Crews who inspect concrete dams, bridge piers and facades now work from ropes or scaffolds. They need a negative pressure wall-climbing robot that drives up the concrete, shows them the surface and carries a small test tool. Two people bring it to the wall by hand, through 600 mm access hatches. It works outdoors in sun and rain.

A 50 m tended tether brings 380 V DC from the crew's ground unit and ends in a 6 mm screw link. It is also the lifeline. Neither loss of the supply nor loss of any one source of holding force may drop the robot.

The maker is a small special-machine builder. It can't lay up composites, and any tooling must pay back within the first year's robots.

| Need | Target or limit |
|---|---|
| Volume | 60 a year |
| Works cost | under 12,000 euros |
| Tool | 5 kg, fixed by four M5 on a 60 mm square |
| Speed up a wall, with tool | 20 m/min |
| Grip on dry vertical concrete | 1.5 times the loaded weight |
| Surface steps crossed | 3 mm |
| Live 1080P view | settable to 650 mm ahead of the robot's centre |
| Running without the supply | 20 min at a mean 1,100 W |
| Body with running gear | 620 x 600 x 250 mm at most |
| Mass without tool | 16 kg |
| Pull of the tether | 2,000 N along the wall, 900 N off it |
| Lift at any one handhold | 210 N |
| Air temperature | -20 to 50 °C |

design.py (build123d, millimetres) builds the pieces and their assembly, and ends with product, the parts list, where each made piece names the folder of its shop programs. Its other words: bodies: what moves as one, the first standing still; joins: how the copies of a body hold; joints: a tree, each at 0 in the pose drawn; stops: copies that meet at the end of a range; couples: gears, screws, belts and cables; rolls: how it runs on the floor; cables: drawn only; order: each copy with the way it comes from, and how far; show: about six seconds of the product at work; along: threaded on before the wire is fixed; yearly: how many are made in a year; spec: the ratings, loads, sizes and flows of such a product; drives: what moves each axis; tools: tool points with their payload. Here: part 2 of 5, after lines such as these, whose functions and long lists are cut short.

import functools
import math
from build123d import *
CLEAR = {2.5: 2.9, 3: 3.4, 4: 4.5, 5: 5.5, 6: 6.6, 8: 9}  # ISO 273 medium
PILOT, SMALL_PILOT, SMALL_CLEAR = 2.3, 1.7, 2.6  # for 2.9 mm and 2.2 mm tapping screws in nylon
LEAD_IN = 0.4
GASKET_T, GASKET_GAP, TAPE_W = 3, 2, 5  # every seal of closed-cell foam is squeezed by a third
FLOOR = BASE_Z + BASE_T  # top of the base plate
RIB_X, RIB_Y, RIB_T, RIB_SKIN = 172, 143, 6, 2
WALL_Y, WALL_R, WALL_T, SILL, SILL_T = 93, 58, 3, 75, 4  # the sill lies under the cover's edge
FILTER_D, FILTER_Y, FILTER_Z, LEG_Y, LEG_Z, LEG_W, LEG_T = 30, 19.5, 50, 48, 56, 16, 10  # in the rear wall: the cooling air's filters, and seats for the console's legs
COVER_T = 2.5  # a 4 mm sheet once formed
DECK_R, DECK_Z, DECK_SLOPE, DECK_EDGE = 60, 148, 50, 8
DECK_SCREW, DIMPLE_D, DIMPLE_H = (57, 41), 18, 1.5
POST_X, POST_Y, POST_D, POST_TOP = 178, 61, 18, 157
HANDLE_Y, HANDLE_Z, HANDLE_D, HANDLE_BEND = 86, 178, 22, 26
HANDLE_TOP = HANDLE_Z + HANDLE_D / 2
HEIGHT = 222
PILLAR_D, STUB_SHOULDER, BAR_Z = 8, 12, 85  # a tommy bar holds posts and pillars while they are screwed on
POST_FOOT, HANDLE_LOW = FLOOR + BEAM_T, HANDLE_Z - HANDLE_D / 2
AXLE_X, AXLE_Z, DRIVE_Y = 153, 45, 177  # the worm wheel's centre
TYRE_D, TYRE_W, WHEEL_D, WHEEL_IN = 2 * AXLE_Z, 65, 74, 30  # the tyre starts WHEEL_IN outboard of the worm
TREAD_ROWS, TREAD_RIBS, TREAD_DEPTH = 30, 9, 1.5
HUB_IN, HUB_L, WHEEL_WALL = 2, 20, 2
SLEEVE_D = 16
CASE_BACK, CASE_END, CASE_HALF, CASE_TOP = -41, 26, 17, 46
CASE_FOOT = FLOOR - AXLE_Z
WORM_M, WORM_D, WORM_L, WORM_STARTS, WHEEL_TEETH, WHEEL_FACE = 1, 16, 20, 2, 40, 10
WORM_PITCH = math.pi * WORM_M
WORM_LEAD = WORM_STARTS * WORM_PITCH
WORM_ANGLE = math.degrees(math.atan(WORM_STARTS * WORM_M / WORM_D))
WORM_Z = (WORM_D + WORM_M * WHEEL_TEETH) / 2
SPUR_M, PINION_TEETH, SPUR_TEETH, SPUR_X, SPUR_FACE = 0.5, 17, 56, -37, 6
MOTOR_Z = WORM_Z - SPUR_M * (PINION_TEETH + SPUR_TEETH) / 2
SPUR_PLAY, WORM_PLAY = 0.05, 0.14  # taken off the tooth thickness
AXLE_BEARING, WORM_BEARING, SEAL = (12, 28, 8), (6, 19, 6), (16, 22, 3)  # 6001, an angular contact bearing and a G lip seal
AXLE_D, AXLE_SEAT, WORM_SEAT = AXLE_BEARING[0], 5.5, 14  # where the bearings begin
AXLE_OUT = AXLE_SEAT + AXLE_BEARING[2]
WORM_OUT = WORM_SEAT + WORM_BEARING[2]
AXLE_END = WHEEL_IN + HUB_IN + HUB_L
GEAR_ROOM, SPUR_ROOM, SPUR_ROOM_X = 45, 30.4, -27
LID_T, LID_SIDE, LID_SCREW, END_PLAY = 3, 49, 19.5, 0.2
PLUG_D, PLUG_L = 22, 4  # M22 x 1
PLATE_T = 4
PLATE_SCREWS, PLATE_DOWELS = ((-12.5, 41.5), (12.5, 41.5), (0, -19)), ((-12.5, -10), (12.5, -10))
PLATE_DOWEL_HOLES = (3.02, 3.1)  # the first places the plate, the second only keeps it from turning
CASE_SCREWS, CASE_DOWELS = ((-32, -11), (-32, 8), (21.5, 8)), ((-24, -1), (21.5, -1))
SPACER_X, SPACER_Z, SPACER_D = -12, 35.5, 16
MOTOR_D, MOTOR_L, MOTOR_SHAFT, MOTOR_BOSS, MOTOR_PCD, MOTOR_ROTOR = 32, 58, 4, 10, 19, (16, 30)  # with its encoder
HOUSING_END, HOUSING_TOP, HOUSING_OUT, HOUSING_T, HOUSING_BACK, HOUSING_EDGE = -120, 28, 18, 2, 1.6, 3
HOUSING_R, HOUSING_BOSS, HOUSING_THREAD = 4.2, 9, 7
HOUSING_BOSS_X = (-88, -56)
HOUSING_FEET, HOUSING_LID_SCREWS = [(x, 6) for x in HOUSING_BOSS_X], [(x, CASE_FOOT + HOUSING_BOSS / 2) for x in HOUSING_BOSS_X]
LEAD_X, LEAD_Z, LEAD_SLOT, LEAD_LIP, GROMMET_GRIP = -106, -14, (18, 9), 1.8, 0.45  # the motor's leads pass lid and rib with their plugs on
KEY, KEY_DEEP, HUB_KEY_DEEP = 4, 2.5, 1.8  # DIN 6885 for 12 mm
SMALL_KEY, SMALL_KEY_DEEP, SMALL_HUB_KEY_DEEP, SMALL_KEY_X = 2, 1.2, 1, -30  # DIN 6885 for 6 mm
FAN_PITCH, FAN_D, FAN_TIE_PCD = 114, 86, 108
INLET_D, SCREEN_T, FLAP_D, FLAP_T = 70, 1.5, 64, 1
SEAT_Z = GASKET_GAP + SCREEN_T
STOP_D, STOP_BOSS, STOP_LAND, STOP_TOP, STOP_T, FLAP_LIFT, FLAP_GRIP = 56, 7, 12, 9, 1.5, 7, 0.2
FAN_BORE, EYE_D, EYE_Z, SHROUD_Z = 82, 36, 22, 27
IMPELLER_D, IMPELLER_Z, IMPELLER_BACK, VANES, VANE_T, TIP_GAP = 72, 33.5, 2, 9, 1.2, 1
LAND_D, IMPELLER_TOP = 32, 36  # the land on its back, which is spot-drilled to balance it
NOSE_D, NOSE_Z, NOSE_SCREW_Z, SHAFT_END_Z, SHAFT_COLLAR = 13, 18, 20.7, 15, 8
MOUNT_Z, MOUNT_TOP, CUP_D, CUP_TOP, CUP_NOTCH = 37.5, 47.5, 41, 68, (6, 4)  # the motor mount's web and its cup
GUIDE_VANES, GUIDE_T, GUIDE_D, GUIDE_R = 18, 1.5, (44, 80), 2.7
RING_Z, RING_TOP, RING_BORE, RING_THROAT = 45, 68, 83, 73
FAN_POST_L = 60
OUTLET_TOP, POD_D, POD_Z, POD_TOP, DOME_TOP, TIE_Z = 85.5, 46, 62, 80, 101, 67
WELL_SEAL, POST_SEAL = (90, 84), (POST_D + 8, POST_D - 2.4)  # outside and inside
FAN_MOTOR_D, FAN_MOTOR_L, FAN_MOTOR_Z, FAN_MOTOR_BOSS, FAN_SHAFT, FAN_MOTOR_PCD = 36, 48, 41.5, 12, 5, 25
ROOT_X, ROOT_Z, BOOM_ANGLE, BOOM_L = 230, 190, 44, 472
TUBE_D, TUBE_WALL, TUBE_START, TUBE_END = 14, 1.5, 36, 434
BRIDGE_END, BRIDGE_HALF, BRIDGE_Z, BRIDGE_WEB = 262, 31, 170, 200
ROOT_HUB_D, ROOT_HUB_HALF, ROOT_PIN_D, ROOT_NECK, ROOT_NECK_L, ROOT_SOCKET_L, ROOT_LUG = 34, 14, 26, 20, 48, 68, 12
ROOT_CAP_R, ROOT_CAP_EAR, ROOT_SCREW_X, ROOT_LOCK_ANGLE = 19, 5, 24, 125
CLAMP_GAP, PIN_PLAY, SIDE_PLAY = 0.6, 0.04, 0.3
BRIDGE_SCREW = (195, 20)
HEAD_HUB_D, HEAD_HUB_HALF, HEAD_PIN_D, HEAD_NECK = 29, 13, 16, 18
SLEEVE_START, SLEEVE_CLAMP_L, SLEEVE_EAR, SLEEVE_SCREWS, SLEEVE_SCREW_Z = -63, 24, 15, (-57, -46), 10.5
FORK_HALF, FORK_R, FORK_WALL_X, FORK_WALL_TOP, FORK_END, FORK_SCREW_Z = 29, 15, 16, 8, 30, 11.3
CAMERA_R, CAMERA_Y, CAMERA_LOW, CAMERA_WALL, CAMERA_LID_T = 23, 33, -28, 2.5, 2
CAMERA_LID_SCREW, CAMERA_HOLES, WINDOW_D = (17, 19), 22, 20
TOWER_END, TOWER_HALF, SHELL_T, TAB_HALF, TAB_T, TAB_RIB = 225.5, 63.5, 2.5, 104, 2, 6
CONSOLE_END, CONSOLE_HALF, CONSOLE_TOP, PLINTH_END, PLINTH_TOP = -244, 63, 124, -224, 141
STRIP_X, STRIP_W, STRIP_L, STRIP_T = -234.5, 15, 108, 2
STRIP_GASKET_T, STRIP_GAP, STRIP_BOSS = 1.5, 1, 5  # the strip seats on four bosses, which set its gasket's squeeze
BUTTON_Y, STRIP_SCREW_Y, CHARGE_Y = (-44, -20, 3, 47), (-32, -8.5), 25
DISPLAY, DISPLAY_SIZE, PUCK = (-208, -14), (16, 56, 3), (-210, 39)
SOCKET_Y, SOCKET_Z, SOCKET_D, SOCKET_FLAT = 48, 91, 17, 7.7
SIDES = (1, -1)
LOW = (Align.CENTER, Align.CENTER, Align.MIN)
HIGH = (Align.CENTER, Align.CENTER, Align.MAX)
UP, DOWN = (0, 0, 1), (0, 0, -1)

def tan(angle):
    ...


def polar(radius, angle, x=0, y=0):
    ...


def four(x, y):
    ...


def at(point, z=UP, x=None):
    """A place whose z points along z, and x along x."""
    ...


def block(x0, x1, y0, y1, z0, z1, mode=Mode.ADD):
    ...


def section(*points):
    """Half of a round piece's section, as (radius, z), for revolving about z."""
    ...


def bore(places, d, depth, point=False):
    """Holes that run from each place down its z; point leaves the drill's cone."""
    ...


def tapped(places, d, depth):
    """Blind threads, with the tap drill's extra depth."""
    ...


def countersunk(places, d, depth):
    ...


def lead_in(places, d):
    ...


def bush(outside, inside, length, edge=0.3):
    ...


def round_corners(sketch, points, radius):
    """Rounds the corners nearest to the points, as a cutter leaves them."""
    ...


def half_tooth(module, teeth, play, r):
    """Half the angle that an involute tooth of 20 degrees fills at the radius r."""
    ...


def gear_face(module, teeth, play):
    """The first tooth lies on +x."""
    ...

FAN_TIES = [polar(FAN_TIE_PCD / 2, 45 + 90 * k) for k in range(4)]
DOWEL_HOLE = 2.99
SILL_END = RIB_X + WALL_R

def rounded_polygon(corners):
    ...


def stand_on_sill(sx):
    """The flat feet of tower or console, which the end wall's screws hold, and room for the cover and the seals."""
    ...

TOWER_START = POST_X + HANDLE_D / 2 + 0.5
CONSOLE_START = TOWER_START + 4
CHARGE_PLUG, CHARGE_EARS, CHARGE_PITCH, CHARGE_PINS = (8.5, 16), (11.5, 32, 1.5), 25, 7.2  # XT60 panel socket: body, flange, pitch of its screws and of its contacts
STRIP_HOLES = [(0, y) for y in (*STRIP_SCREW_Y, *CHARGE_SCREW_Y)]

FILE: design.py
def make_console():
    front, seat, floor = -CONSOLE_START, CONSOLE_TOP - STRIP_T - STRIP_GAP, SILL + GASKET_GAP + SHELL_T
    screws = [(STRIP_X, y, seat + STRIP_GAP) for x, y in STRIP_HOLES]
    with BuildPart() as console:
        with BuildSketch(Plane.XZ):
            add(rounded_polygon([(front, SILL, 0), (front, PLINTH_TOP, 0), (PLINTH_END, PLINTH_TOP, 2), (PLINTH_END, CONSOLE_TOP, 0), (CONSOLE_END, CONSOLE_TOP, 1.5), (CONSOLE_END, SILL, 3)]))
        extrude(amount=CONSOLE_HALF, both=True)
        with BuildSketch(Plane.XZ):
            Polygon((front - SHELL_T, floor), (front - SHELL_T, PLINTH_TOP - 5), (PLINTH_END + SHELL_T, PLINTH_TOP - 5), (PLINTH_END + SHELL_T, seat - SHELL_T),
                    (CONSOLE_END + SHELL_T, seat - SHELL_T), (CONSOLE_END + SHELL_T, floor), align=None)
        extrude(amount=CONSOLE_HALF - SHELL_T, both=True, mode=Mode.SUBTRACT)
        for x, y, z in screws:  # blind bosses
            block(CONSOLE_END + 1, x + 4, y - 4, y + 4, z - 11, seat)
        with Locations((STRIP_X, 0, CONSOLE_TOP)):
            Box(STRIP_W + 0.6, STRIP_L + 0.6, CONSOLE_TOP - seat, align=HIGH, mode=Mode.SUBTRACT)
        with Locations(*screws):
            Cylinder(STRIP_BOSS / 2, STRIP_GAP, align=HIGH)
        bore(screws, PILOT, 9)
        bore([(STRIP_X, y, seat) for y in BUTTON_Y], 8.6, SHELL_T)
        with Locations((STRIP_X, CHARGE_Y, seat)):
            Box(CHARGE_PLUG[0] + 0.6, CHARGE_PLUG[1] + 0.6, SHELL_T, align=HIGH, mode=Mode.SUBTRACT)
        with Locations((*DISPLAY, PLINTH_TOP)):
            Box(DISPLAY_SIZE[0] + 0.6, DISPLAY_SIZE[1] + 0.6, DISPLAY_SIZE[2], align=HIGH, mode=Mode.SUBTRACT)
        bore([(DISPLAY[0] - 4, DISPLAY[1], PLINTH_TOP), (PUCK[0] - 4, PUCK[1], PLINTH_TOP)], 6, 5)
        with BuildSketch(Plane.YZ.offset(CONSOLE_END)):  # a flat keeps each socket from turning
            with Locations(*((s * SOCKET_Y, SOCKET_Z) for s in SIDES)):
                Circle(SOCKET_D / 2 + 0.2)
            with Locations((0, SOCKET_Z + SOCKET_FLAT + 0.15)):
                Rectangle(2 * CONSOLE_HALF, 5, align=(Align.CENTER, Align.MIN), mode=Mode.SUBTRACT)
        extrude(amount=SHELL_T, mode=Mode.SUBTRACT)
        for y in (LEG_Y, -LEG_Y):  # two legs on the rear wall take the pull of the plugs
            block(-SILL_END - LEG_T, -SILL_END, y - LEG_W / 2, y + LEG_W / 2, LEG_Z - 6, SILL + 1)
        bore([at((-SILL_END, s * LEG_Y, LEG_Z), (1, 0, 0)) for s in SIDES], CLEAR[3], LEG_T)
        stand_on_sill(-1)
    return console.part


def make_switch_strip():
    with BuildPart() as strip:
        with BuildSketch():
            RectangleRounded(STRIP_W, STRIP_L, 1)
            with Locations(*((0, y) for y in BUTTON_Y)):
                Circle(4, mode=Mode.SUBTRACT)  # M8 x 0.75; the buttons are set with thread lock
            with Locations(*STRIP_HOLES):
                Circle(CLEAR[3] / 2, mode=Mode.SUBTRACT)
            with Locations((0, CHARGE_Y)):
                Rectangle(CHARGE_PLUG[0] + 0.2, CHARGE_PLUG[1] + 0.2, mode=Mode.SUBTRACT)
        extrude(amount=STRIP_T)
    return strip.part


def make_strip_gasket():
    """Closed-cell EPDM, drawn at its free thickness; it grips the buttons and the charge socket."""
    with BuildPart() as gasket:
        with BuildSketch():
            RectangleRounded(STRIP_W, STRIP_L, 1)
            with Locations(*((0, y) for y in BUTTON_Y)):
                Circle(3.8, mode=Mode.SUBTRACT)
            with Locations(*STRIP_HOLES):
                Circle(STRIP_BOSS / 2, mode=Mode.SUBTRACT)
            with Locations((0, CHARGE_Y)):
                RectangleRounded(CHARGE_PLUG[0] - 0.4, CHARGE_PLUG[1] - 0.4, 0.5, mode=Mode.SUBTRACT)
        extrude(amount=STRIP_GASKET_T)
    return gasket.part


POST_THREAD, STUB_THREAD, STUB_HOLE = 17, 12, 8.5


def make_post():
    high = POST_TOP - POST_FOOT
    with BuildPart() as post:
        Cylinder(POST_D / 2, high, align=LOW)
        chamfer(post.edges().filter_by(GeomType.CIRCLE), 0.5)
        tapped([at((0, 0, 0), DOWN), at((0, 0, high))], 8, POST_THREAD)
        bore([at((POST_D / 2, 0, BAR_Z - POST_FOOT), (1, 0, 0))], 4, POST_D)
    return post.part


def make_post_collar():
    """Stands on the rear posts as the boom bridge does on the front ones."""
    return bush(POST_D, STUB_HOLE, HANDLE_LOW - POST_TOP)


STUB_SHANK = HANDLE_TOP - POST_TOP + STUB_THREAD
STUB_BAR_Z = 6  # tommy bar hole


def make_guard_stub():
    """Holds the handle, and is a foot when the robot lies on its back. Its shoulder seats on metal, so the nylon can't creep it loose."""
    with BuildPart() as stub:
        Cylinder(POST_D / 2, HEIGHT - HANDLE_TOP, align=LOW)
        chamfer(stub.edges().group_by(Axis.Z)[-1], 1.5)
        Cylinder(STUB_SHOULDER / 2, HANDLE_D, align=HIGH)
        Cylinder(4, STUB_SHANK, align=HIGH)
        chamfer(stub.edges().group_by(Axis.Z)[0], 1)
        bore([at((POST_D / 2, 0, STUB_BAR_Z), (1, 0, 0))], 4, POST_D)
    return stub.part


PILLAR_L = DECK_Z - DIMPLE_H - COVER_T - FLOOR


def make_deck_pillar():
    with BuildPart() as pillar:
        Cylinder(PILLAR_D / 2, PILLAR_L, align=LOW)
        tapped([at((0, 0, 0), DOWN), at((0, 0, PILLAR_L))], 3, 8)
        bore([at((PILLAR_D / 2, 0, BAR_Z - FLOOR), (1, 0, 0))], 3, PILLAR_D)
    return pillar.part


def make_handle():
    """About the middle of the loop."""
    r = HANDLE_D / 2
    with BuildPart() as handle:
        with BuildSketch():
            RectangleRounded(2 * (POST_X + r), 2 * (HANDLE_Y + r), HANDLE_BEND + r)
            RectangleRounded(2 * (POST_X - r), 2 * (HANDLE_Y - r), HANDLE_BEND - r, mode=Mode.SUBTRACT)
        extrude(amount=r, both=True)
        fillet(handle.edges().group_by(Axis.Z)[0] + handle.edges().group_by(Axis.Z)[-1], r - 1.5)
        block(POST_X, POST_X + r, -BRIDGE_HALF, BRIDGE_HALF, -r, r)  # flush with the bridge
        with Locations(*four(POST_X, POST_Y)):
            Cylinder(POST_D / 2 + 0.5, HANDLE_D)
        with BuildSketch(Plane.XZ) as fork:  # fork for a carrying strap
            with Locations((-POST_X, 0)):
                RectangleRounded(HANDLE_D - 1, 3.6 * r, r - 1.5, align=(Align.CENTER, Align.MIN))
        extrude(amount=18, both=True)
        block(-POST_X - r, -POST_X + r, -10, 10, 1.6 * r, 4 * r, Mode.SUBTRACT)
        bore([at((-POST_X, 18, 2.6 * r), (0, 1, 0))], 6.5, 36)
        bore([(x, y, r) for x, y in four(POST_X, POST_Y)], STUB_SHOULDER + 0.4, HANDLE_D)
    return handle.part


# Wheel drives. Round pieces have their axis on z and their keyway on +x; on the axle, z = 0 is the worm's plane.

CASE_THREAD, CASE_FOOT_THREAD, DOWEL_DEEP, SPACER_THREAD = 8, 8.5, 5.5, 6.5
WHEEL_ROOM_END = AXLE_SEAT + 0.3
PLUG_DRILL = PLUG_L + 1.6
OPENING_D, OPENING_Z, OPENING_Y = 2 * WORM_SEAT, 17.5, -10.5  # the window between the gear room and the worm's bore


def gear_case(hand):
    """hand 1: front left and rear right. Its grease, and the liquid gasket under lid and motor plate, aren't drawn"""
    outward, end, back = (0, -1, 0), at((CASE_END, 0, WORM_Z), (1, 0, 0)), (-1, 0, 0)
    inner = at((0, -CASE_HALF, 0), outward)
    with BuildPart() as case:
        block(CASE_BACK, CASE_END, -CASE_HALF, CASE_HALF, CASE_FOOT, CASE_TOP)
        fillet(case.edges().filter_by(Axis.Y).group_by(Axis.Z)[-1].sort_by(Axis.X)[-1], 3)
        bore([inner], GEAR_ROOM, CASE_HALF + WHEEL_ROOM_END)
        bore([inner], AXLE_BEARING[1], CASE_HALF + AXLE_OUT)
        bore([inner], SEAL[1], 2 * CASE_HALF)
        bore([end], PLUG_D, PLUG_L)
        bore([end], PLUG_D - 1, PLUG_DRILL)
        bore([end], WORM_BEARING[1], CASE_END + WORM_OUT)
        bore([end], 15, CASE_END - CASE_BACK)
        bore([at((0, OPENING_Y, OPENING_Z), outward)], OPENING_D, WHEEL_ROOM_END - OPENING_Y)  # blunt edges where the two bores meet, so that no chip breaks off into the mesh
        with BuildSketch(Plane.YZ.offset(CASE_BACK)):  # room of the spur gears
            with Locations((0, WORM_Z)):
                Circle(SPUR_ROOM / 2)
            with Locations((0, MOTOR_Z + 5)):
                SlotCenterToCenter(10, 12, rotation=90)
        extrude(amount=SPUR_ROOM_X - CASE_BACK, mode=Mode.SUBTRACT)
        for place, d in ((inner, GEAR_ROOM), (at((0, WHEEL_ROOM_END, 0), outward), AXLE_BEARING[1]), (at((0, CASE_HALF, 0), (0, 1, 0)), SEAL[1]), (end * Pos(Z=-PLUG_DRILL), WORM_BEARING[1])):
            lead_in([place], d)
        tapped([at((x, -CASE_HALF, z), outward) for x, z in four(LID_SCREW, LID_SCREW)], 3, CASE_THREAD)
        tapped([at((SPACER_X, -CASE_HALF, SPACER_Z), outward)], 5, SPACER_THREAD)
        tapped([at((CASE_BACK, y, z), back) for y, z in PLATE_SCREWS], 3, CASE_THREAD)
        dowels = [at((CASE_BACK, y, z), back) for y, z in PLATE_DOWELS] + [at((x, y, CASE_FOOT), DOWN) for x, y in CASE_DOWELS]
        bore(dowels, DOWEL_HOLE, DOWEL_DEEP)
        bore(dowels, 2.8, DOWEL_DEEP + 1, point=True)
        tapped([at((x, y, CASE_FOOT), DOWN) for x, y in CASE_SCREWS], 4, CASE_FOOT_THREAD)
        if hand < 0:
            mirror(about=Plane.XZ, mode=Mode.REPLACE)
    return case.part


def make_gear_case_left():
    return gear_case(1)


def make_gear_case_right():
    return gear_case(-1)


LID_FLOOR = -AXLE_OUT - END_PLAY
LID_OUTSIDE = [(GEAR_ROOM / 2 - 0.015, -CASE_HALF), (GEAR_ROOM / 2 - 0.015, -12 - LEAD_IN), (GEAR_ROOM / 2 - 0.015 - LEAD_IN, -12), (16.5, -12), (16.5, -6)]
LID_INSIDE = [(AXLE_BEARING[1] / 2 + LEAD_IN, -6), (AXLE_BEARING[1] / 2, -6 - LEAD_IN), (AXLE_BEARING[1] / 2, LID_FLOOR), (11.5, LID_FLOOR), (11.5, -CASE_HALF), (0, -CASE_HALF)]


def make_gear_lid():
    """Centres in the case and holds the inner axle bearing."""
    with BuildPart() as lid:
        with BuildSketch(Plane.XY.offset(-CASE_HALF)):
            RectangleRounded(LID_SIDE, LID_SIDE, 5)
        extrude(amount=-LID_T)
        revolve(section(*LID_OUTSIDE, *LID_INSIDE[:-1]), Axis.Z)
        countersunk([at((x, y, -CASE_HALF - LID_T), DOWN) for x, y in four(LID_SCREW, LID_SCREW)], 3, LID_T)
    return lid.part


MOTOR_HOLES = [(s * MOTOR_PCD / 2, MOTOR_Z) for s in SIDES]


def make_motor_plate():
    """Drawn flat: z = 0 lies on the case, the motor stands on the other face."""
    with BuildPart() as plate:
        block(-CASE_HALF, CASE_HALF, CASE_FOOT + 0.3, CASE_TOP, 0, PLATE_T)
        bore([(0, MOTOR_Z, PLATE_T)], MOTOR_BOSS + 0.02, PLATE_T)
        for p, d in zip(PLATE_DOWELS, PLATE_DOWEL_HOLES):
            bore([(*p, PLATE_T)], d, PLATE_T)
        countersunk([(*p, PLATE_T) for p in PLATE_SCREWS], 3, PLATE_T)
        countersunk([at((*p, 0), DOWN) for p in MOTOR_HOLES], 3, PLATE_T)
    return plate.part


def motor_housing(hand):
    """Takes the motor's heat to the air and the base plate. The liquid gasket toward motor plate and lid isn't drawn"""
    start, end, roof, floor, boss_top = CASE_BACK - PLATE_T, HOUSING_END + HOUSING_T, HOUSING_TOP - HOUSING_T, CASE_FOOT + HOUSING_T, CASE_FOOT + HOUSING_BOSS
    bosses = [(x + s * HOUSING_BOSS / 2, z, r) for x in HOUSING_BOSS_X for s, z, r in ((-1, floor, HOUSING_R), (-1, boss_top, 2), (1, boss_top, 2), (1, floor, HOUSING_R))]
    with BuildPart() as housing:
        block(HOUSING_END, start, -CASE_HALF, HOUSING_OUT, CASE_FOOT, HOUSING_TOP)
        fillet(housing.edges().filter_by(Axis.Z).group_by(Axis.X)[0].sort_by(Axis.Y)[-1], HOUSING_EDGE)
        with BuildSketch(Plane.XZ.offset(CASE_HALF)):
            add(rounded_polygon([(start, roof, 0), (end, roof, HOUSING_R), (end, floor, HOUSING_R), *bosses, (start, floor, 0)]))
        extrude(amount=HOUSING_BACK - HOUSING_OUT - CASE_HALF, mode=Mode.SUBTRACT)
        tapped([at((x, y, CASE_FOOT), DOWN) for x, y in HOUSING_FEET], 3, HOUSING_THREAD - 1)
        tapped([at((x, -CASE_HALF, z), (0, -1, 0)) for x, z in HOUSING_LID_SCREWS], 3, HOUSING_THREAD)
        if hand < 0:
            mirror(about=Plane.XZ, mode=Mode.REPLACE)
    return housing.part


def make_motor_housing_left():
    return motor_housing(1)


def make_motor_housing_right():
    return motor_housing(-1)


MOTOR_LID_T = 2


def make_motor_lid():
    with BuildPart() as lid:
        with BuildSketch():
            with Locations((HOUSING_END, CASE_FOOT + 0.5)):
                RectangleRounded(CASE_BACK - PLATE_T - HOUSING_END, HOUSING_TOP - CASE_FOOT - 0.5, 1, align=Align.MIN)
            with Locations(*HOUSING_LID_SCREWS):
                Circle(CLEAR[3] / 2, mode=Mode.SUBTRACT)
            with Locations((LEAD_X, LEAD_Z)):
                SlotOverall(*LEAD_SLOT, mode=Mode.SUBTRACT)
        extrude(amount=MOTOR_LID_T / 2, both=True)
    return lid.part


SPACER_L = DRIVE_Y - CASE_HALF - RIB_Y - RIB_T


def make_case_spacer():
    return bush(SPACER_D, CLEAR[5], SPACER_L)


AXLE_SLEEVE_L = WHEEL_IN + HUB_IN - AXLE_OUT


def make_axle_sleeve():
    """The lip seal runs on it."""
    return bush(SLEEVE_D, AXLE_D, AXLE_SLEEVE_L, LEAD_IN)


SLIP, AXLE_FIT = 0.02, 0.006  # off the axle where hubs slide on, and over it for k5 under the bearings
AXLE_KEYS = ((0, 10), (AXLE_END - HUB_L / 2 - 1.5, 16))  # middle and length of each key
AXLE_OUTSIDE = [(7.5, -AXLE_OUT - 2), (7.5, -AXLE_OUT), ((AXLE_D + AXLE_FIT) / 2, -AXLE_OUT), ((AXLE_D + AXLE_FIT) / 2, AXLE_OUT - 0.5), (AXLE_D / 2 - SLIP / 2, AXLE_OUT),
                (AXLE_D / 2 - SLIP / 2, AXLE_END - 1), (AXLE_D / 2 - 0.5, AXLE_END - 0.5)]
AXLE_THREAD = 12


def keyway(d, width, deep, middle, length):
    with BuildSketch(Plane(at((d / 2 - deep, 0, middle), (1, 0, 0))), mode=Mode.PRIVATE) as slot:
        SlotCenterToCenter(length, width)
    extrude(slot.sketch, width, mode=Mode.SUBTRACT)


def make_axle():
    with BuildPart() as axle:
        revolve(section((0, AXLE_OUTSIDE[0][1]), *AXLE_OUTSIDE, (0, AXLE_OUTSIDE[-1][1])), Axis.Z)
        tapped([(0, 0, AXLE_OUTSIDE[-1][1])], 5, AXLE_THREAD)
        for middle, length in AXLE_KEYS:
            keyway(AXLE_D, KEY, KEY_DEEP, middle, length)
    return axle.part


def keyed_bore(d, width, deep, low, high):
    """The bore of a hub with a lead-in at each end, and its broached keyway."""
    r = d / 2
    revolve(section((0, low), (r + 0.3, low), (r, low + 0.3), (r, high - 0.3), (r + 0.3, high), (0, high)), Axis.Z, mode=Mode.SUBTRACT)
    block(0, r + deep, -width / 2, width / 2, low, high, Mode.SUBTRACT)


WORM_WHEEL_HUB, THROAT_R, WHEEL_TIP, GAP_ARC = 17, WORM_D / 2 - WORM_M, WORM_M * (WHEEL_TEETH + 3) / 2, 14


def make_worm_wheel():
    """A stock wheel with a throat, which touches the worm along lines. Its hobbed gaps are drawn as arcs"""
    pitch = WORM_M * WHEEL_TEETH / 2
    flanks = [[polar(r, s * (180 / WHEEL_TEETH - half_tooth(WORM_M, WHEEL_TEETH, WORM_PLAY, r))) for r in (pitch - 1.2 * WORM_M, pitch, pitch + 1.55 * WORM_M)] for s in SIDES]
    gap = Face(Wire([*(Edge.make_three_point_arc(*flank) for flank in flanks), *(Edge.make_line(flanks[0][k], flanks[1][k]) for k in (0, -1))]))
    cutter = Axis((pitch + GAP_ARC, 0, 0), (0, 1, 0))
    gash = Solid.revolve(gap.rotate(cutter, -60), 120, cutter).rotate(Axis.X, -WORM_ANGLE)
    with BuildPart() as wheel:
        Cylinder(WHEEL_TIP, WHEEL_FACE)
        Torus(WORM_Z, THROAT_R, mode=Mode.SUBTRACT)
        with Locations(*(Rot(Z=360 * (k + 0.5) / WHEEL_TEETH) for k in range(WHEEL_TEETH))):
            add(gash, mode=Mode.SUBTRACT)
        Cylinder(WORM_WHEEL_HUB / 2, 2 * AXLE_SEAT)
        keyed_bore(AXLE_D + 0.02, KEY, HUB_KEY_DEEP, -AXLE_SEAT, AXLE_SEAT)
    return wheel.part


WORM_TIP, WORM_ROOT, WORM_COLLAR = WORM_D / 2 + WORM_M, WORM_D / 2 - 1.2 * WORM_M, 4.75
WORM_GROOVE = WORM_PITCH / 2 - 2 * (WORM_D / 2 - WORM_ROOT) * tan(20)  # width at the root
CLIP_GROOVE, CLIP_SLOT = 5.7, 0.8  # DIN 471 for 6 mm
WORM_TAIL = SPUR_X - 2.5
WORM_SHAFT = (WORM_BEARING[0] + 0.008) / 2  # m5
GUSSET = 0.8  # fills inside corners that are quenched
WORM_OUTSIDE = [(2.7, WORM_TAIL), (WORM_SHAFT, WORM_TAIL + 0.3), (WORM_SHAFT, -WORM_SEAT), (WORM_COLLAR, -WORM_SEAT),
                (WORM_COLLAR, -WORM_L / 2 - GUSSET), (WORM_COLLAR + GUSSET, -WORM_L / 2), (WORM_TIP, -WORM_L / 2), (WORM_TIP, WORM_L / 2), (WORM_COLLAR + GUSSET, WORM_L / 2),
                (WORM_COLLAR, WORM_L / 2 + GUSSET), (WORM_COLLAR, WORM_SEAT), (WORM_SHAFT, WORM_SEAT), (WORM_SHAFT, WORM_OUT - 0.3), (2.7, WORM_OUT)]


def make_worm():
    """Two starts, right-handed; a groove lies on +x at z = 0."""
    flank = WORM_GROOVE / 2 + (WORM_TIP + 0.3 - WORM_ROOT) * tan(20)
    groove = section((WORM_ROOT, -WORM_GROOVE / 2), (WORM_TIP + 0.3, -flank), (WORM_TIP + 0.3, flank), (WORM_ROOT, WORM_GROOVE / 2))
    turn = Solid.sweep(groove, Wire([Edge.make_helix(WORM_LEAD, WORM_LEAD, WORM_D / 2)]), is_frenet=True)
    with BuildPart() as worm:
        revolve(section((0, WORM_TAIL), *WORM_OUTSIDE, (0, WORM_OUT)), Axis.Z)
        for k in range(-5, 4):
            add(turn.moved(Pos(Z=k * WORM_PITCH)), mode=Mode.SUBTRACT)
        revolve(section((CLIP_GROOVE / 2, SPUR_X), (4, SPUR_X), (4, SPUR_X - CLIP_SLOT), (CLIP_GROOVE / 2, SPUR_X - CLIP_SLOT)), Axis.Z, mode=Mode.SUBTRACT)
        keyway(WORM_BEARING[0], SMALL_KEY, SMALL_KEY_DEEP, SMALL_KEY_X, 8)
    return worm.part


SPUR_HUB = 10
SPUR_HUB_OUTSIDE = [(SPUR_HUB / 2, -WORM_OUT - 0.1), (SPUR_HUB / 2, SPUR_X + SPUR_FACE + GUSSET), (SPUR_HUB / 2 + GUSSET, SPUR_X + SPUR_FACE)]


def make_spur_gear():
    """z as on the worm."""
    with BuildPart() as gear:
        extrude(gear_face(SPUR_M, SPUR_TEETH, SPUR_PLAY).moved(Pos(Z=SPUR_X)), SPUR_FACE, dir=UP)
        revolve(section((0, SPUR_X + SPUR_FACE), (0, -WORM_OUT - 0.1), *SPUR_HUB_OUTSIDE), Axis.Z)
        keyed_bore(WORM_BEARING[0] + 0.03, SMALL_KEY, SMALL_HUB_KEY_DEEP, SPUR_X, -WORM_OUT - 0.1)
    return gear.part


PINION_FACE, PINION_BORE, SHAFT_FLAT = SPUR_FACE + 2, MOTOR_SHAFT + 0.03, 1.5


def make_pinion():
    """Its D-shaped bore is bonded on the motor's shaft."""
    with BuildPart() as pinion:
        extrude(gear_face(SPUR_M, PINION_TEETH, SPUR_PLAY), PINION_FACE, dir=UP)
        with BuildSketch():
            Circle(PINION_BORE / 2)
            with Locations((SHAFT_FLAT + 0.02, 0)):
                Rectangle(10, 10, align=(Align.MAX, Align.CENTER), mode=Mode.INTERSECT)
        extrude(amount=PINION_FACE, mode=Mode.SUBTRACT)
        lead_in([at((0, 0, 0), DOWN)], PINION_BORE)
    return pinion.part


PLUG_NOSE = CASE_END - WORM_OUT
PLUG_PINS = [(s * 7, 0, 0) for s in SIDES]


def make_worm_plug():
    """Takes the worm's thrust on the outer ring, and sets the two bearings face to face without play; thread lock keeps the setting. z = 0 is its outer face."""
    r, nose = PLUG_D / 2, WORM_BEARING[1] / 2 - 0.2
    with BuildPart() as plug:
        revolve(section((0, 0), (r - 0.5, 0), (r, -0.5), (r, 0.7 - PLUG_L), (r - 0.5, 0.2 - PLUG_L), (nose, 0.2 - PLUG_L), (nose, -PLUG_NOSE), (7, -PLUG_NOSE), (7, 1 - PLUG_NOSE), (0, 1 - PLUG_NOSE)), Axis.Z)
        bore(PLUG_PINS, 2.5, 2.5, point=True)  # for a pin spanner
    return plug.part


WHEEL_OUT, WHEEL_BORE = WHEEL_IN + TYRE_W, WHEEL_D - 2 * WHEEL_WALL
WHEEL_POCKETS, WHEEL_POCKET_D, WHEEL_WEB = [polar(23.5, 30 + 60 * k) for k in range(6)], 20, 3


def make_wheel_rim():
    r, hub = WHEEL_D / 2, WHEEL_IN + HUB_IN
    with BuildPart() as rim:
        revolve(section((0, hub), (r - 5, hub), (r - 3, WHEEL_IN), (r, WHEEL_IN), (r, WHEEL_OUT), (WHEEL_BORE / 2 + 0.5, WHEEL_OUT), (WHEEL_BORE / 2, WHEEL_OUT - 0.5),
                        (WHEEL_BORE / 2, AXLE_END), (0, AXLE_END)), Axis.Z)
        bore([(*p, AXLE_END) for p in WHEEL_POCKETS], WHEEL_POCKET_D, HUB_L - WHEEL_WEB)
        keyed_bore(AXLE_D, KEY, HUB_KEY_DEEP, hub, AXLE_END)
    return rim.part


def make_tyre():
    """Moulded on the rim; a tread of square blocks."""
    r, root, step = TYRE_D / 2, TYRE_D / 2 - TREAD_DEPTH, TYRE_W / TREAD_RIBS
    grooves = [p for z in (WHEEL_IN + k * step for k in range(1, TREAD_RIBS)) for p in ((r, z - 0.8), (root, z - 0.5), (root, z + 0.5), (r, z + 0.8))]
    with BuildPart() as tyre:
        revolve(section((WHEEL_D / 2, WHEEL_IN), (r - 2.5, WHEEL_IN), (r, WHEEL_IN + 2.5), *grooves, (r, WHEEL_OUT - 2.5), (r - 2.5, WHEEL_OUT), (WHEEL_D / 2, WHEEL_OUT)), Axis.Z)
        with BuildSketch(Plane.XY.offset(WHEEL_IN)):
            with PolarLocations(r, TREAD_ROWS, 180 / TREAD_ROWS):
                Polygon((-TREAD_DEPTH - 0.3, -0.4), (0.2, -1.6), (0.2, 1.6), (-TREAD_DEPTH - 0.3, 0.4), align=None)
        extrude(amount=TYRE_W, mode=Mode.SUBTRACT)
    return tyre.part


# Fans; z = 0 is the top of the base plate

def fan_sheet(thickness):
    with BuildSketch(mode=Mode.PRIVATE) as sheet:
        Circle(FAN_D / 2)
        for angle in (45, -45):
            SlotCenterToCenter(FAN_TIE_PCD, PILLAR_D + 6, rotation=angle)
        with Locations(*FAN_TIES):
            Circle(PILLAR_D / 2 + 0.25, mode=Mode.SUBTRACT)
    extrude(sheet.sketch, thickness)


def make_fan_gasket():
    """Closed-cell EPDM, drawn at its free thickness."""
    with BuildPart() as gasket:
        fan_sheet(GASKET_T)
        bore([(0, 0, GASKET_T)], INLET_D, GASKET_T)
    return gasket.part


SCREEN_SLOTS, SCREEN_SPOKES, SCREEN_SPOKE_W = ((30, 23), (21.5, 15), (13.5, 7)), 6, 2.5  # outer and inner radius of each ring of slots
WEEP_R, WEEP_D = 33.5, 2  # beside the flap


def make_fan_screen():
    """The seat of the flap. Two weep holes drain the well when the robot is parked."""
    with BuildPart() as screen:
        fan_sheet(SCREEN_T)
        with BuildSketch() as slots:
            for outer, inner in SCREEN_SLOTS:
                Circle(outer)
                Circle(inner, mode=Mode.SUBTRACT)
            with PolarLocations(0, SCREEN_SPOKES):
                Rectangle(FLAP_D / 2, SCREEN_SPOKE_W, align=(Align.MIN, Align.CENTER), mode=Mode.SUBTRACT)
            fillet(slots.vertices(), 1)
        extrude(amount=SCREEN_T, mode=Mode.SUBTRACT)
        bore([(s * WEEP_R, 0, SCREEN_T) for s in SIDES], WEEP_D, SCREEN_T)
        bore([(0, 0, SCREEN_T)], SMALL_CLEAR, SCREEN_T)
    return screen.part


def make_fan_flap():
    """Its rim lifts in the air stream, and shuts when the fan stops, so that the other two keep the vacuum."""
    with BuildPart() as flap:
        Cylinder(FLAP_D / 2, FLAP_T, align=LOW)
        bore([(0, 0, FLAP_T)], STOP_BOSS, FLAP_T)
    return flap.part


def make_flap_stop():
    """Holds the flap's middle on the screen, and keeps its rim out of the impeller; three spokes centre the fan's seat."""
    boss, land, rim, low = STOP_BOSS / 2, STOP_LAND / 2, STOP_D / 2, SEAT_Z + FLAP_T - FLAP_GRIP
    with BuildPart() as stop:
        revolve(section((0, SEAT_Z), (boss, SEAT_Z), (boss, low), (land, low), (rim, low + FLAP_LIFT), (rim, low + FLAP_LIFT + STOP_T), (land, low + STOP_T),
                        (boss, low + STOP_T), (boss, STOP_TOP), (0, STOP_TOP)), Axis.Z)
        with BuildSketch(Plane.XY.offset(low + FLAP_LIFT)):
            with PolarLocations(rim - 1, 3, 90):
                Rectangle(FAN_D / 2 - 3.3 - rim + 1, 3, align=(Align.MIN, Align.CENTER))
        extrude(amount=STOP_T)
        bore([(0, 0, STOP_TOP)], SMALL_PILOT, STOP_TOP - SEAT_Z)
    return stop.part


SEAT_ROOF, SEAT_SHOULDER = EYE_Z - 2, SHROUD_Z - 3
SEAT_OUTSIDE = [(FAN_D / 2, SEAT_Z), (FAN_D / 2, SEAT_SHOULDER), (FAN_BORE / 2 - 0.02, SEAT_SHOULDER), (FAN_BORE / 2 - 0.02, SHROUD_Z - LEAD_IN), (FAN_BORE / 2 - 0.02 - LEAD_IN, SHROUD_Z)]
SEAT_SHROUD = [(IMPELLER_D / 2, SHROUD_Z), (EYE_D / 2, EYE_Z)]
SEAT_UNDERSIDE = [(EYE_D / 2, SEAT_ROOF + 1), (EYE_D / 2 + 1, SEAT_ROOF), (FAN_D / 2 - 3, SEAT_ROOF), (FAN_D / 2 - 3, SEAT_Z)]


def make_fan_seat():
    """Flap room below, inlet eye and impeller shroud above."""
    with BuildPart() as seat:
        revolve(section(*SEAT_OUTSIDE, *SEAT_SHROUD, *SEAT_UNDERSIDE), Axis.Z)
    return seat.part

FAN_MOTOR_HOLES = [polar(FAN_MOTOR_PCD / 2, 90 * k) for k in range(4)]
STRUT_ANGLES, STRUT_W, LEAD_ANGLE = (60, 180, 300), 5.5, 300
TUNNEL_Z, TUNNEL, FAN_LEADS = 74.5, (3, 8.6), ((-3.5, 1.2), (-1.7, 2.2), (0.6, 2.2), (2.9, 2.2))  # height in the tunnel and diameter of the thermistor's lead and the phases
CUP_BORE, MOUNT_HOLE = FAN_MOTOR_D + 0.1, FAN_MOTOR_BOSS + 0.5
MOUNT_UNDERSIDE = [(FAN_BORE / 2 + LEAD_IN, SEAT_SHOULDER), (FAN_BORE / 2, SEAT_SHOULDER + LEAD_IN), (FAN_BORE / 2, MOUNT_Z)]
MOUNT_CUP = [(CUP_BORE / 2 + LEAD_IN, CUP_TOP), (CUP_BORE / 2, CUP_TOP - LEAD_IN), (CUP_BORE / 2, FAN_MOTOR_Z)]
MOUNT_OUTSIDE = [(CUP_D / 2 - LEAD_IN, CUP_TOP), (CUP_D / 2, CUP_TOP - LEAD_IN), (CUP_D / 2, MOUNT_TOP), (RING_BORE / 2 - 0.02 - LEAD_IN, MOUNT_TOP), (RING_BORE / 2 - 0.02, MOUNT_TOP - LEAD_IN),
                 (RING_BORE / 2 - 0.02, RING_Z), (FAN_D / 2, RING_Z)]


def make_fan_motor_mount():
    """The motor stands in its cup in thermal paste. The vanes take the swirl out, give the motor's heat to the air, and keep fingers from the impeller."""
    with BuildPart() as mount:
        revolve(section(*MOUNT_OUTSIDE, (FAN_D / 2, SEAT_SHOULDER), *MOUNT_UNDERSIDE, (MOUNT_HOLE / 2, MOUNT_Z), (MOUNT_HOLE / 2, FAN_MOTOR_Z), *MOUNT_CUP[::-1]), Axis.Z)
        with BuildSketch(Plane.XY.offset(MOUNT_Z)) as passages:
            Circle(GUIDE_D[1] / 2)
            Circle(GUIDE_D[0] / 2, mode=Mode.SUBTRACT)
            with PolarLocations(0, GUIDE_VANES):
                Rectangle(FAN_D / 2, GUIDE_T, align=(Align.MIN, Align.CENTER), mode=Mode.SUBTRACT)
            fillet(passages.vertices(), GUIDE_R)
        extrude(amount=MOUNT_TOP - MOUNT_Z, mode=Mode.SUBTRACT)
        countersunk([at((*p, MOUNT_Z), DOWN) for p in FAN_MOTOR_HOLES], 3, FAN_MOTOR_Z - MOUNT_Z)
        with Locations(Rot(Z=LEAD_ANGLE) * Pos(CUP_D / 2, 0, CUP_TOP)):  # the outlet's key takes the motor's torque here
            Box(CUP_D / 2, *CUP_NOTCH, align=HIGH, mode=Mode.SUBTRACT)
    return mount.part


RING_INSIDE = [(RING_BORE / 2 + LEAD_IN, RING_Z), (RING_BORE / 2, RING_Z + LEAD_IN), (RING_BORE / 2, RING_TOP - 12), (RING_THROAT / 2, RING_TOP - 2), (RING_THROAT / 2, RING_TOP)]
RING_OUTSIDE = [(FAN_D / 2 - LEAD_IN, RING_TOP), (FAN_D / 2, RING_TOP - LEAD_IN), (FAN_D / 2, RING_Z)]


def make_fan_ring():
    """The red casing that leads the air up past the motor."""
    with BuildPart() as ring:
        revolve(section(*RING_INSIDE, *RING_OUTSIDE), Axis.Z)
    return ring.part


VANE_ARC = (polar(EYE_D / 2 - 4, 0), polar(25, 34), polar(IMPELLER_D / 2 + 1, 53))  # swept back
IMPELLER_OUTSIDE = [(NOSE_D / 2 - 1, NOSE_Z), (NOSE_D / 2, NOSE_Z + 1), (NOSE_D / 2, EYE_Z + TIP_GAP), (EYE_D / 2, EYE_Z + TIP_GAP), (IMPELLER_D / 2, SHROUD_Z + TIP_GAP), (IMPELLER_D / 2, IMPELLER_Z + IMPELLER_BACK)]
IMPELLER_LAND = [(LAND_D / 2, IMPELLER_Z + IMPELLER_BACK), (LAND_D / 2, IMPELLER_TOP)]


def make_impeller():
    """Half open; it turns clockwise seen from above. A nut draws it against the shaft's collar, which sets the gap at the vanes' tips; it is then balanced with its rotor to G 2.5."""
    top = IMPELLER_TOP
    with BuildPart() as impeller:
        revolve(section((0, NOSE_Z), *IMPELLER_OUTSIDE, *IMPELLER_LAND, (0, top)), Axis.Z)
        with BuildSketch(Plane.XY.offset(IMPELLER_Z)):
            Circle(IMPELLER_D)
            Circle(NOSE_D / 2, mode=Mode.SUBTRACT)
            with PolarLocations(0, VANES):
                SlotArc(Edge.make_three_point_arc(*VANE_ARC), VANE_T, mode=Mode.SUBTRACT)
        extrude(amount=NOSE_Z - IMPELLER_Z, mode=Mode.SUBTRACT)
        revolve(section((0, NOSE_Z), (FAN_SHAFT / 2, NOSE_Z), (FAN_SHAFT / 2, top - 0.3), (FAN_SHAFT / 2 + 0.3, top), (0, top)), Axis.Z, mode=Mode.SUBTRACT)
        bore([at((NOSE_D / 2, 0, NOSE_SCREW_Z), (1, 0, 0))], 3, NOSE_D)  # two set screws balance each other
    return impeller.part


def make_fan_outlet():
    """Ties the fan down. Three struts carry a pod, which keeps the rain off the motor and bears none of its load but the torque."""
    skirt, outer = FAN_POST_L, FAN_D / 2 + 3
    with BuildPart() as outlet:
        with BuildSketch(Plane.XY.offset(skirt)):
            for angle in (45, -45):
                SlotCenterToCenter(FAN_TIE_PCD, 12, rotation=angle)
            Circle(outer - 1, mode=Mode.SUBTRACT)
        extrude(amount=TIE_Z - skirt)
        revolve(section((FAN_D / 2 + 0.6, skirt), (outer, skirt), (outer, RING_TOP + 3), (FAN_BORE / 2 + 2.5, RING_TOP + 6), (FAN_BORE / 2 + 2.5, OUTLET_TOP - 3.5),
                        (WELL_SEAL[0] / 2, OUTLET_TOP - 2), (WELL_SEAL[0] / 2, OUTLET_TOP), (FAN_BORE / 2, OUTLET_TOP), (FAN_BORE / 2, RING_TOP), (FAN_D / 2 + 0.1, RING_TOP), (FAN_D / 2 + 0.1, skirt + 1)), Axis.Z)
        with BuildSketch(Plane.XY.offset(RING_TOP + 1)):
            with PolarLocations((FAN_BORE + 2) / 4, len(STRUT_ANGLES), STRUT_ANGLES[0]):
                Rectangle(FAN_BORE / 2 + 1, STRUT_W)
        extrude(amount=POD_TOP - RING_TOP - 1)
        with Locations((0, 0, POD_Z)):
            Cylinder(POD_D / 2, POD_TOP - POD_Z, align=LOW)
        bore([(0, 0, POD_TOP)], POD_D - 4, POD_TOP - POD_Z)
        bore([(*p, TIE_Z) for p in FAN_TIES], CLEAR[4], TIE_Z - skirt)
        with Locations(Rot(Z=LEAD_ANGLE)):
            block(FAN_MOTOR_D / 2 + 0.5, POD_D / 2 - 1, 0.2 - CUP_NOTCH[0] / 2, CUP_NOTCH[0] / 2 - 0.2, CUP_TOP - CUP_NOTCH[1] + 0.5, CUP_TOP + 1)  # key in the cup's notch
            block(FAN_MOTOR_D / 2, outer + 1, -TUNNEL[0] / 2, TUNNEL[0] / 2, TUNNEL_Z - TUNNEL[1] / 2, TUNNEL_Z + TUNNEL[1] / 2, Mode.SUBTRACT)  # the motor's leads leave through one strut
    return outlet.part


def make_lead_potting():
    """Fills the strut's tunnel round the leads, and shuts the bay against the weather."""
    with BuildPart() as potting:
        with BuildSketch(Plane.YZ.offset(POD_D / 2)):
            with Locations((0, TUNNEL_Z)):
                Rectangle(*TUNNEL)
            for z, d in FAN_LEADS:
                with Locations((0, TUNNEL_Z + z)):
                    Circle(d / 2, mode=Mode.SUBTRACT)
        extrude(amount=(FAN_D - POD_D) / 2)
    return potting.part


def make_fan_dome():
    high, r = DOME_TOP - POD_TOP, POD_D / 2
    with BuildPart() as dome:
        with BuildSketch(Plane.XZ):
            Ellipse(r, high)
            Ellipse(r - 1.6, high - 1.6, mode=Mode.SUBTRACT)
            Rectangle(r, high, align=Align.MIN, mode=Mode.INTERSECT)
            Polygon((r - 3.3, -1), (r - 2.1, -1), (r - 2.1, 0), (r - 1, 0), (r - 1.5, 4), (r - 3.3, 1.5), align=None)  # spigot in the pod
        revolve(axis=Axis.Z)
    return dome.part


# Boom and head

ROOT_CHEEK = ROOT_HUB_HALF + SIDE_PLAY
ROOT_CAP_Y = (ROOT_CHEEK + BRIDGE_HALF) / 2
ROOT_ROOM, BRIDGE_SLOT_R = ROOT_HUB_D / 2 + 3, 2.7
BRIDGE_SLOTS = ((BRIDGE_WEB, BRIDGE_END + 10, ROOT_Z - ROOT_LUG / 2), (ROOT_X, BRIDGE_END + 10, ROOT_Z - ROOT_NECK / 2),  # these two ledges are the boom's stops
                (ROOT_X - ROOT_ROOM, ROOT_X + ROOT_ROOM, BRIDGE_Z))


def make_boom_bridge():
    """Lies on the front posts and carries the root hinge; in the robot's own frame."""
    with BuildPart() as bridge:
        with BuildSketch(Plane.XY.offset(POST_TOP)):
            with Locations((POST_X, 0)):
                SlotCenterToCenter(2 * POST_Y, HANDLE_D, rotation=90)
        extrude(amount=HANDLE_LOW - POST_TOP)
        block(POST_X, BRIDGE_WEB, -BRIDGE_HALF, BRIDGE_HALF, POST_TOP, HANDLE_LOW)
        block(TOWER_START, BRIDGE_WEB, -BRIDGE_HALF, BRIDGE_HALF, POST_TOP, ROOT_Z)
        block(TOWER_START, BRIDGE_END, -BRIDGE_HALF, BRIDGE_HALF, BRIDGE_Z + 0.3, ROOT_Z)
        for x0, x1, floor in BRIDGE_SLOTS:
            with BuildSketch(Plane.XY.offset(floor)):
                with Locations((x0, 0)):
                    RectangleRounded(x1 - x0, 2 * ROOT_CHEEK, BRIDGE_SLOT_R, align=(Align.MIN, Align.CENTER))
            extrude(amount=ROOT_Z - floor, mode=Mode.SUBTRACT)
        bore([at((ROOT_X, BRIDGE_HALF, ROOT_Z), (0, 1, 0))], ROOT_PIN_D, 2 * BRIDGE_HALF)
        bore([(POST_X, s * POST_Y, HANDLE_LOW) for s in SIDES], STUB_HOLE, HANDLE_LOW - POST_TOP)
        bore([(BRIDGE_SCREW[0], s * BRIDGE_SCREW[1], ROOT_Z) for s in SIDES], CLEAR[3], ROOT_Z - POST_TOP)
        bore([(BRIDGE_SCREW[0], s * BRIDGE_SCREW[1], ROOT_Z) for s in SIDES], 6, 3)
        tapped([(ROOT_X + x, y, ROOT_Z) for x, y in four(ROOT_SCREW_X, ROOT_CAP_Y)], 4, 10)
    return bridge.part


ROOT_LOCK = polar(1, ROOT_LOCK_ANGLE)


def make_root_cap():
    """About the hinge; its ears stop short of the bridge, so that the screws squeeze the trunnion. At 0.6 N m on each, the boom slips at about 14 N m."""
    with BuildPart() as cap:
        with BuildSketch(Plane.XZ) as shape:
            Circle(ROOT_CAP_R)
            Rectangle(2 * ROOT_SCREW_X + 11, 2 * ROOT_CAP_EAR)
            Circle(ROOT_PIN_D / 2, mode=Mode.SUBTRACT)
            with Locations((0, CLAMP_GAP)):
                Rectangle(100, 50, align=(Align.CENTER, Align.MIN), mode=Mode.INTERSECT)
            round_corners(shape, [(s * ROOT_CAP_R, ROOT_CAP_EAR) for s in SIDES], 2.7)
        extrude(amount=BRIDGE_HALF - ROOT_CAP_Y, both=True)
        bore([(s * ROOT_SCREW_X, 0, ROOT_CAP_EAR) for s in SIDES], CLEAR[4], ROOT_CAP_EAR)
        bore([at((ROOT_CAP_R * ROOT_LOCK[0], 0, ROOT_CAP_R * ROOT_LOCK[1]), (ROOT_LOCK[0], 0, ROOT_LOCK[1]), (0, 1, 0))], 3, 8)
    return cap.part


def trunnions(d, hub_half, half):
    with BuildPart(mode=Mode.PRIVATE) as pins:
        Cylinder((d - PIN_PLAY) / 2, 2 * half, rotation=(90, 0, 0))
        chamfer(pins.edges().filter_by(GeomType.CIRCLE), LEAD_IN)
    add(pins.part)


CABLE_BORE, ROOT_OUTLET = 9, polar(1, 225)
ROOT_TAPER = 26


def make_root_hub():
    with BuildPart() as hub:
        with BuildSketch(Plane.XZ) as shape:
            Circle(ROOT_HUB_D / 2)
            Rectangle(ROOT_NECK_L, ROOT_NECK, align=(Align.MIN, Align.CENTER))
            with Locations((0, 12)):
                RectangleRounded(ROOT_LUG, 28, 2)  # meets the rear ledge when the boom stands upright
            round_corners(shape, [p for s in SIDES for p in ((14, s * ROOT_NECK / 2), (s * ROOT_LUG / 2, 16))], 4.2)
        extrude(amount=ROOT_HUB_HALF, both=True)
        with BuildSketch(Plane.XY):  # the neck narrows toward the socket
            for s in SIDES:
                Polygon((ROOT_TAPER, s * ROOT_HUB_HALF), (ROOT_NECK_L, s * ROOT_NECK / 2), (ROOT_NECK_L, s * ROOT_HUB_HALF), align=None)
        extrude(amount=ROOT_NECK, both=True, mode=Mode.SUBTRACT)
        with Locations(at((ROOT_NECK_L, 0, 0), (1, 0, 0))):
            Cylinder(ROOT_NECK / 2 - 0.5, ROOT_SOCKET_L - ROOT_NECK_L, align=LOW)
        trunnions(ROOT_PIN_D, ROOT_HUB_HALF, BRIDGE_HALF)
        mouth = at((ROOT_SOCKET_L, 0, 0), (1, 0, 0))
        bore([mouth], TUBE_D + 0.1, ROOT_SOCKET_L - TUBE_START)
        lead_in([mouth], TUBE_D + 0.1)
        bore([mouth], CABLE_BORE, ROOT_SOCKET_L + 2, point=True)
        bore([at((ROOT_HUB_D / 2 * ROOT_OUTLET[0], 0, ROOT_HUB_D / 2 * ROOT_OUTLET[1]), (ROOT_OUTLET[0], 0, ROOT_OUTLET[1]), (0, 1, 0))], CABLE_BORE, ROOT_HUB_D / 2 + 1, point=True)
    return hub.part


def make_boom_tube():
    with BuildPart() as tube:
        Cylinder(TUBE_D / 2, TUBE_END - TUBE_START, align=LOW)
        Cylinder(TUBE_D / 2 - TUBE_WALL, TUBE_END - TUBE_START, align=LOW, mode=Mode.SUBTRACT)
    return tube.part


SLEEVE_SLIT, SLIT_SAW, SLIT_END, SLIT_RELIEF = 1.5, 50, (-46, 30), (-33, 3)
FLUTE_X, FLUTE_Y, FLUTE_L, FLUTE_W, FLUTE_DEEP = -23, 5.5, 18, 5, 1.5
SLEEVE_TAPER = (-HEAD_HUB_D / 2 - 1, SLEEVE_START + SLEEVE_CLAMP_L + 4)


def make_head_sleeve():
    """About the head's hinge; the slit end clamps the tube."""
    half, mouth = HEAD_NECK / 2, at((SLEEVE_START, 0, 0), (-1, 0, 0))
    with BuildPart() as sleeve:
        with BuildSketch(Plane.XZ) as shape:
            Circle(HEAD_HUB_D / 2)
            add(rounded_polygon([(0, -half, 0), (0, half, 0), (SLEEVE_TAPER[1], half, 3.2), (SLEEVE_START + SLEEVE_CLAMP_L, SLEEVE_EAR, 2), (SLEEVE_START, SLEEVE_EAR, 2), (SLEEVE_START, -half, 0)]))
            round_corners(shape, [(-11, s * half) for s in SIDES], 3.2)
        extrude(amount=HEAD_HUB_HALF, both=True)
        with BuildSketch(Plane.XY):
            for s in SIDES:
                Polygon((SLEEVE_TAPER[0], s * HEAD_HUB_HALF), (SLEEVE_TAPER[1], s * half), (SLEEVE_START, s * half), (SLEEVE_START, s * HEAD_HUB_HALF), align=None)
        extrude(amount=SLEEVE_EAR, both=True, mode=Mode.SUBTRACT)
        trunnions(HEAD_PIN_D, HEAD_HUB_HALF, FORK_HALF)
        with BuildSketch(Plane.XY.offset(half)):
            with Locations(*((FLUTE_X, s * FLUTE_Y) for s in SIDES)):
                SlotOverall(FLUTE_L, FLUTE_W)
        extrude(amount=-FLUTE_DEEP, mode=Mode.SUBTRACT)
        bore([mouth], TUBE_D + 0.04, TUBE_END - BOOM_L - SLEEVE_START)
        bore([mouth], CABLE_BORE, 2 - SLEEVE_START, point=True)
        bore([at((0, FORK_HALF, 0), (0, 1, 0))], CABLE_BORE + 1, FORK_HALF + 3, point=True)  # the cable leaves through the left trunnion
        lead_in([mouth], TUBE_D + 0.04)
        with BuildSketch(Plane.XZ):
            with Locations((SLEEVE_START, SLIT_END[1])):
                SlotCenterToCenter(2 * (SLIT_END[0] - SLEEVE_START), SLIT_SAW)
        extrude(amount=SLEEVE_SLIT / 2, both=True, mode=Mode.SUBTRACT)
        bore([(SLIT_RELIEF[0], 0, half)], SLIT_RELIEF[1], half)
        screws = [at((x, -half, SLEEVE_SCREW_Z), (0, -1, 0)) for x in SLEEVE_SCREWS]
        bore(screws, 3, HEAD_NECK)
        bore(screws, CLEAR[3], half)
        bore(screws, 6, 3)
    return sleeve.part


HEAD_CHEEK = HEAD_HUB_HALF + SIDE_PLAY
HEAD_CAP_Y = (HEAD_CHEEK + FORK_HALF) / 2
FORK_MOUNT = [(s * 7, -4) for s in SIDES]
SCOOP_Z, SCOOP_R, SCOOP_END, SCOOP_W, SCOOP_EDGE = -7, 22.5, 17, 11, 2  # in the top of each cheek: an arc that clears the cap's screws


def fork_scoop():
    """About the centre of its arc, rounded as a ball cutter leaves it."""
    with BuildPart(mode=Mode.PRIVATE) as scoop:
        with BuildSketch(Plane.XZ):
            Rectangle(SCOOP_END, SCOOP_R + 5, align=Align.MIN)
            Circle(SCOOP_R, mode=Mode.SUBTRACT)
        extrude(amount=SCOOP_W / 2, both=True)
        fillet([edge for edge in scoop.edges() if edge.center().X > 1 and edge.center().Z < SCOOP_R + 4], SCOOP_EDGE)
    return scoop.part


def make_head_fork():
    """About the hinge; the edges of its back wall are the head's stops."""
    with BuildPart() as fork:
        block(0, FORK_END, -FORK_HALF, FORK_HALF, -FORK_R, FORK_R)
        block(0, FORK_WALL_X, -HEAD_CHEEK, HEAD_CHEEK, -FORK_R, FORK_R, Mode.SUBTRACT)
        block(0, FORK_END, -HEAD_CHEEK, HEAD_CHEEK, FORK_WALL_TOP, FORK_R, Mode.SUBTRACT)
        bore([at((0, FORK_HALF, 0), (0, 1, 0))], HEAD_PIN_D, 2 * FORK_HALF)
        with Locations(*((0, s * HEAD_CAP_Y, SCOOP_Z) for s in SIDES)):
            add(fork_scoop(), mode=Mode.SUBTRACT)
        tapped([at((0, y, z), (-1, 0, 0)) for y, z in four(HEAD_CAP_Y, FORK_SCREW_Z)], 3, 8.5)
        mounts = [at((FORK_WALL_X, y, z), (-1, 0, 0)) for y, z in FORK_MOUNT]
        bore(mounts, CLEAR[3], FORK_END - FORK_WALL_X)
        bore(mounts, 6, 3.5)
    return fork.part


HEAD_CAP_SEAT, HEAD_CAP_BORE = 4.5, 6.5
DISC, DISC_SET, DISCS = (6, 3.2, 0.3), 0.34, 3  # a disc spring, its height as it sits (0.45 free), and how many each screw has


def make_head_cap():
    """At 0.1 N m each screw presses its springs with 120 N: the head slips at about 2 N m, 30 N on the housing."""
    with BuildPart() as cap:
        with BuildSketch(Plane.XZ):
            Circle(FORK_R)
            Circle(HEAD_PIN_D / 2, mode=Mode.SUBTRACT)
            with Locations((-CLAMP_GAP, 0)):
                Rectangle(50, 50, align=(Align.MAX, Align.CENTER), mode=Mode.INTERSECT)
        extrude(amount=FORK_HALF - HEAD_CAP_Y, both=True)
        screws = [at((-FORK_R, 0, s * FORK_SCREW_Z), (-1, 0, 0)) for s in SIDES]
        bore(screws, CLEAR[3], FORK_R)
        bore(screws, HEAD_CAP_BORE, FORK_R - HEAD_CAP_SEAT)
    return cap.part


CAMERA_TOP, CAMERA_SEAT = FORK_R - CAMERA_LID_T, CAMERA_LOW + 20
CAMERA_SCREWS = [(s * CAMERA_HOLES / 2, y + s * CAMERA_HOLES / 2) for y in (CAMERA_Y, -CAMERA_Y) for s in SIDES]
CAMERA_LEAD = (37, 3)  # y and z of the cable's way in
CAMERA_RECESS, CAMERA_RECESS_Z = (14, 5, 1.4), CAMERA_LOW + 5  # in each end


def make_camera_housing():
    """About its own middle, at the hinge's height; both cameras look at the wall. The sealant under the lid and round the cables isn't drawn"""
    with BuildPart() as housing:
        with BuildSketch(Plane.XY.offset(CAMERA_LOW)):
            SlotCenterToCenter(2 * CAMERA_Y, 2 * CAMERA_R, rotation=90)
        extrude(amount=CAMERA_TOP - CAMERA_LOW)
        fillet(housing.edges().group_by(Axis.Z)[0], 2)
        with BuildSketch(Plane.XY.offset(CAMERA_LOW + 4)):
            SlotCenterToCenter(2 * CAMERA_Y, 2 * (CAMERA_R - CAMERA_WALL), rotation=90)
        extrude(amount=CAMERA_TOP - CAMERA_LOW, mode=Mode.SUBTRACT)
        for x, y in four(*CAMERA_LID_SCREW):  # bosses
            block(x - math.copysign(3, x), math.copysign(CAMERA_R - 1, x), y - 3, y + 3, CAMERA_TOP - 10, CAMERA_TOP)
        block(1 - CAMERA_R, 8 - CAMERA_R, -12, 12, FORK_MOUNT[0][1] - 5, FORK_MOUNT[0][1] + 5)
        with Locations(*((*p, CAMERA_LOW + 3) for p in CAMERA_SCREWS)):
            Cylinder(2.8, CAMERA_SEAT - CAMERA_LOW - 3, align=LOW)
        bore([(*p, CAMERA_SEAT) for p in CAMERA_SCREWS], SMALL_PILOT, 7)
        bore([(*p, CAMERA_TOP) for p in four(*CAMERA_LID_SCREW)], SMALL_PILOT, 8)
        bore([at((-CAMERA_R, y, z), (-1, 0, 0)) for y, z in FORK_MOUNT], 4, 8)
        windows = [at((0, s * CAMERA_Y, CAMERA_LOW), DOWN) for s in SIDES]
        bore(windows, WINDOW_D - 5, 4)
        bore(windows, WINDOW_D + 0.6, 2.2)
        bore([at((-CAMERA_R, *CAMERA_LEAD), (-1, 0, 0))], 8, 6)
        with BuildSketch(*(Plane(origin=(0, s * (CAMERA_Y + CAMERA_R - CAMERA_RECESS[2]), CAMERA_RECESS_Z), x_dir=(1, 0, 0), z_dir=(0, s, 0)) for s in SIDES)):
            SlotOverall(*CAMERA_RECESS[:2])
        extrude(amount=CAMERA_RECESS[2] + 1, mode=Mode.SUBTRACT)
    return housing.part


def make_camera_lid():
    with BuildPart() as lid:
        with BuildSketch():
            SlotCenterToCenter(2 * CAMERA_Y, 2 * CAMERA_R, rotation=90)
            with Locations(*four(*CAMERA_LID_SCREW)):
                Circle(SMALL_CLEAR / 2, mode=Mode.SUBTRACT)
        extrude(amount=CAMERA_LID_T)
    return lid.part


# Carriers of the electrics, and the boards

CLINCH_HOLE = 4.2  # for M2.5 and M3 clinch standoffs
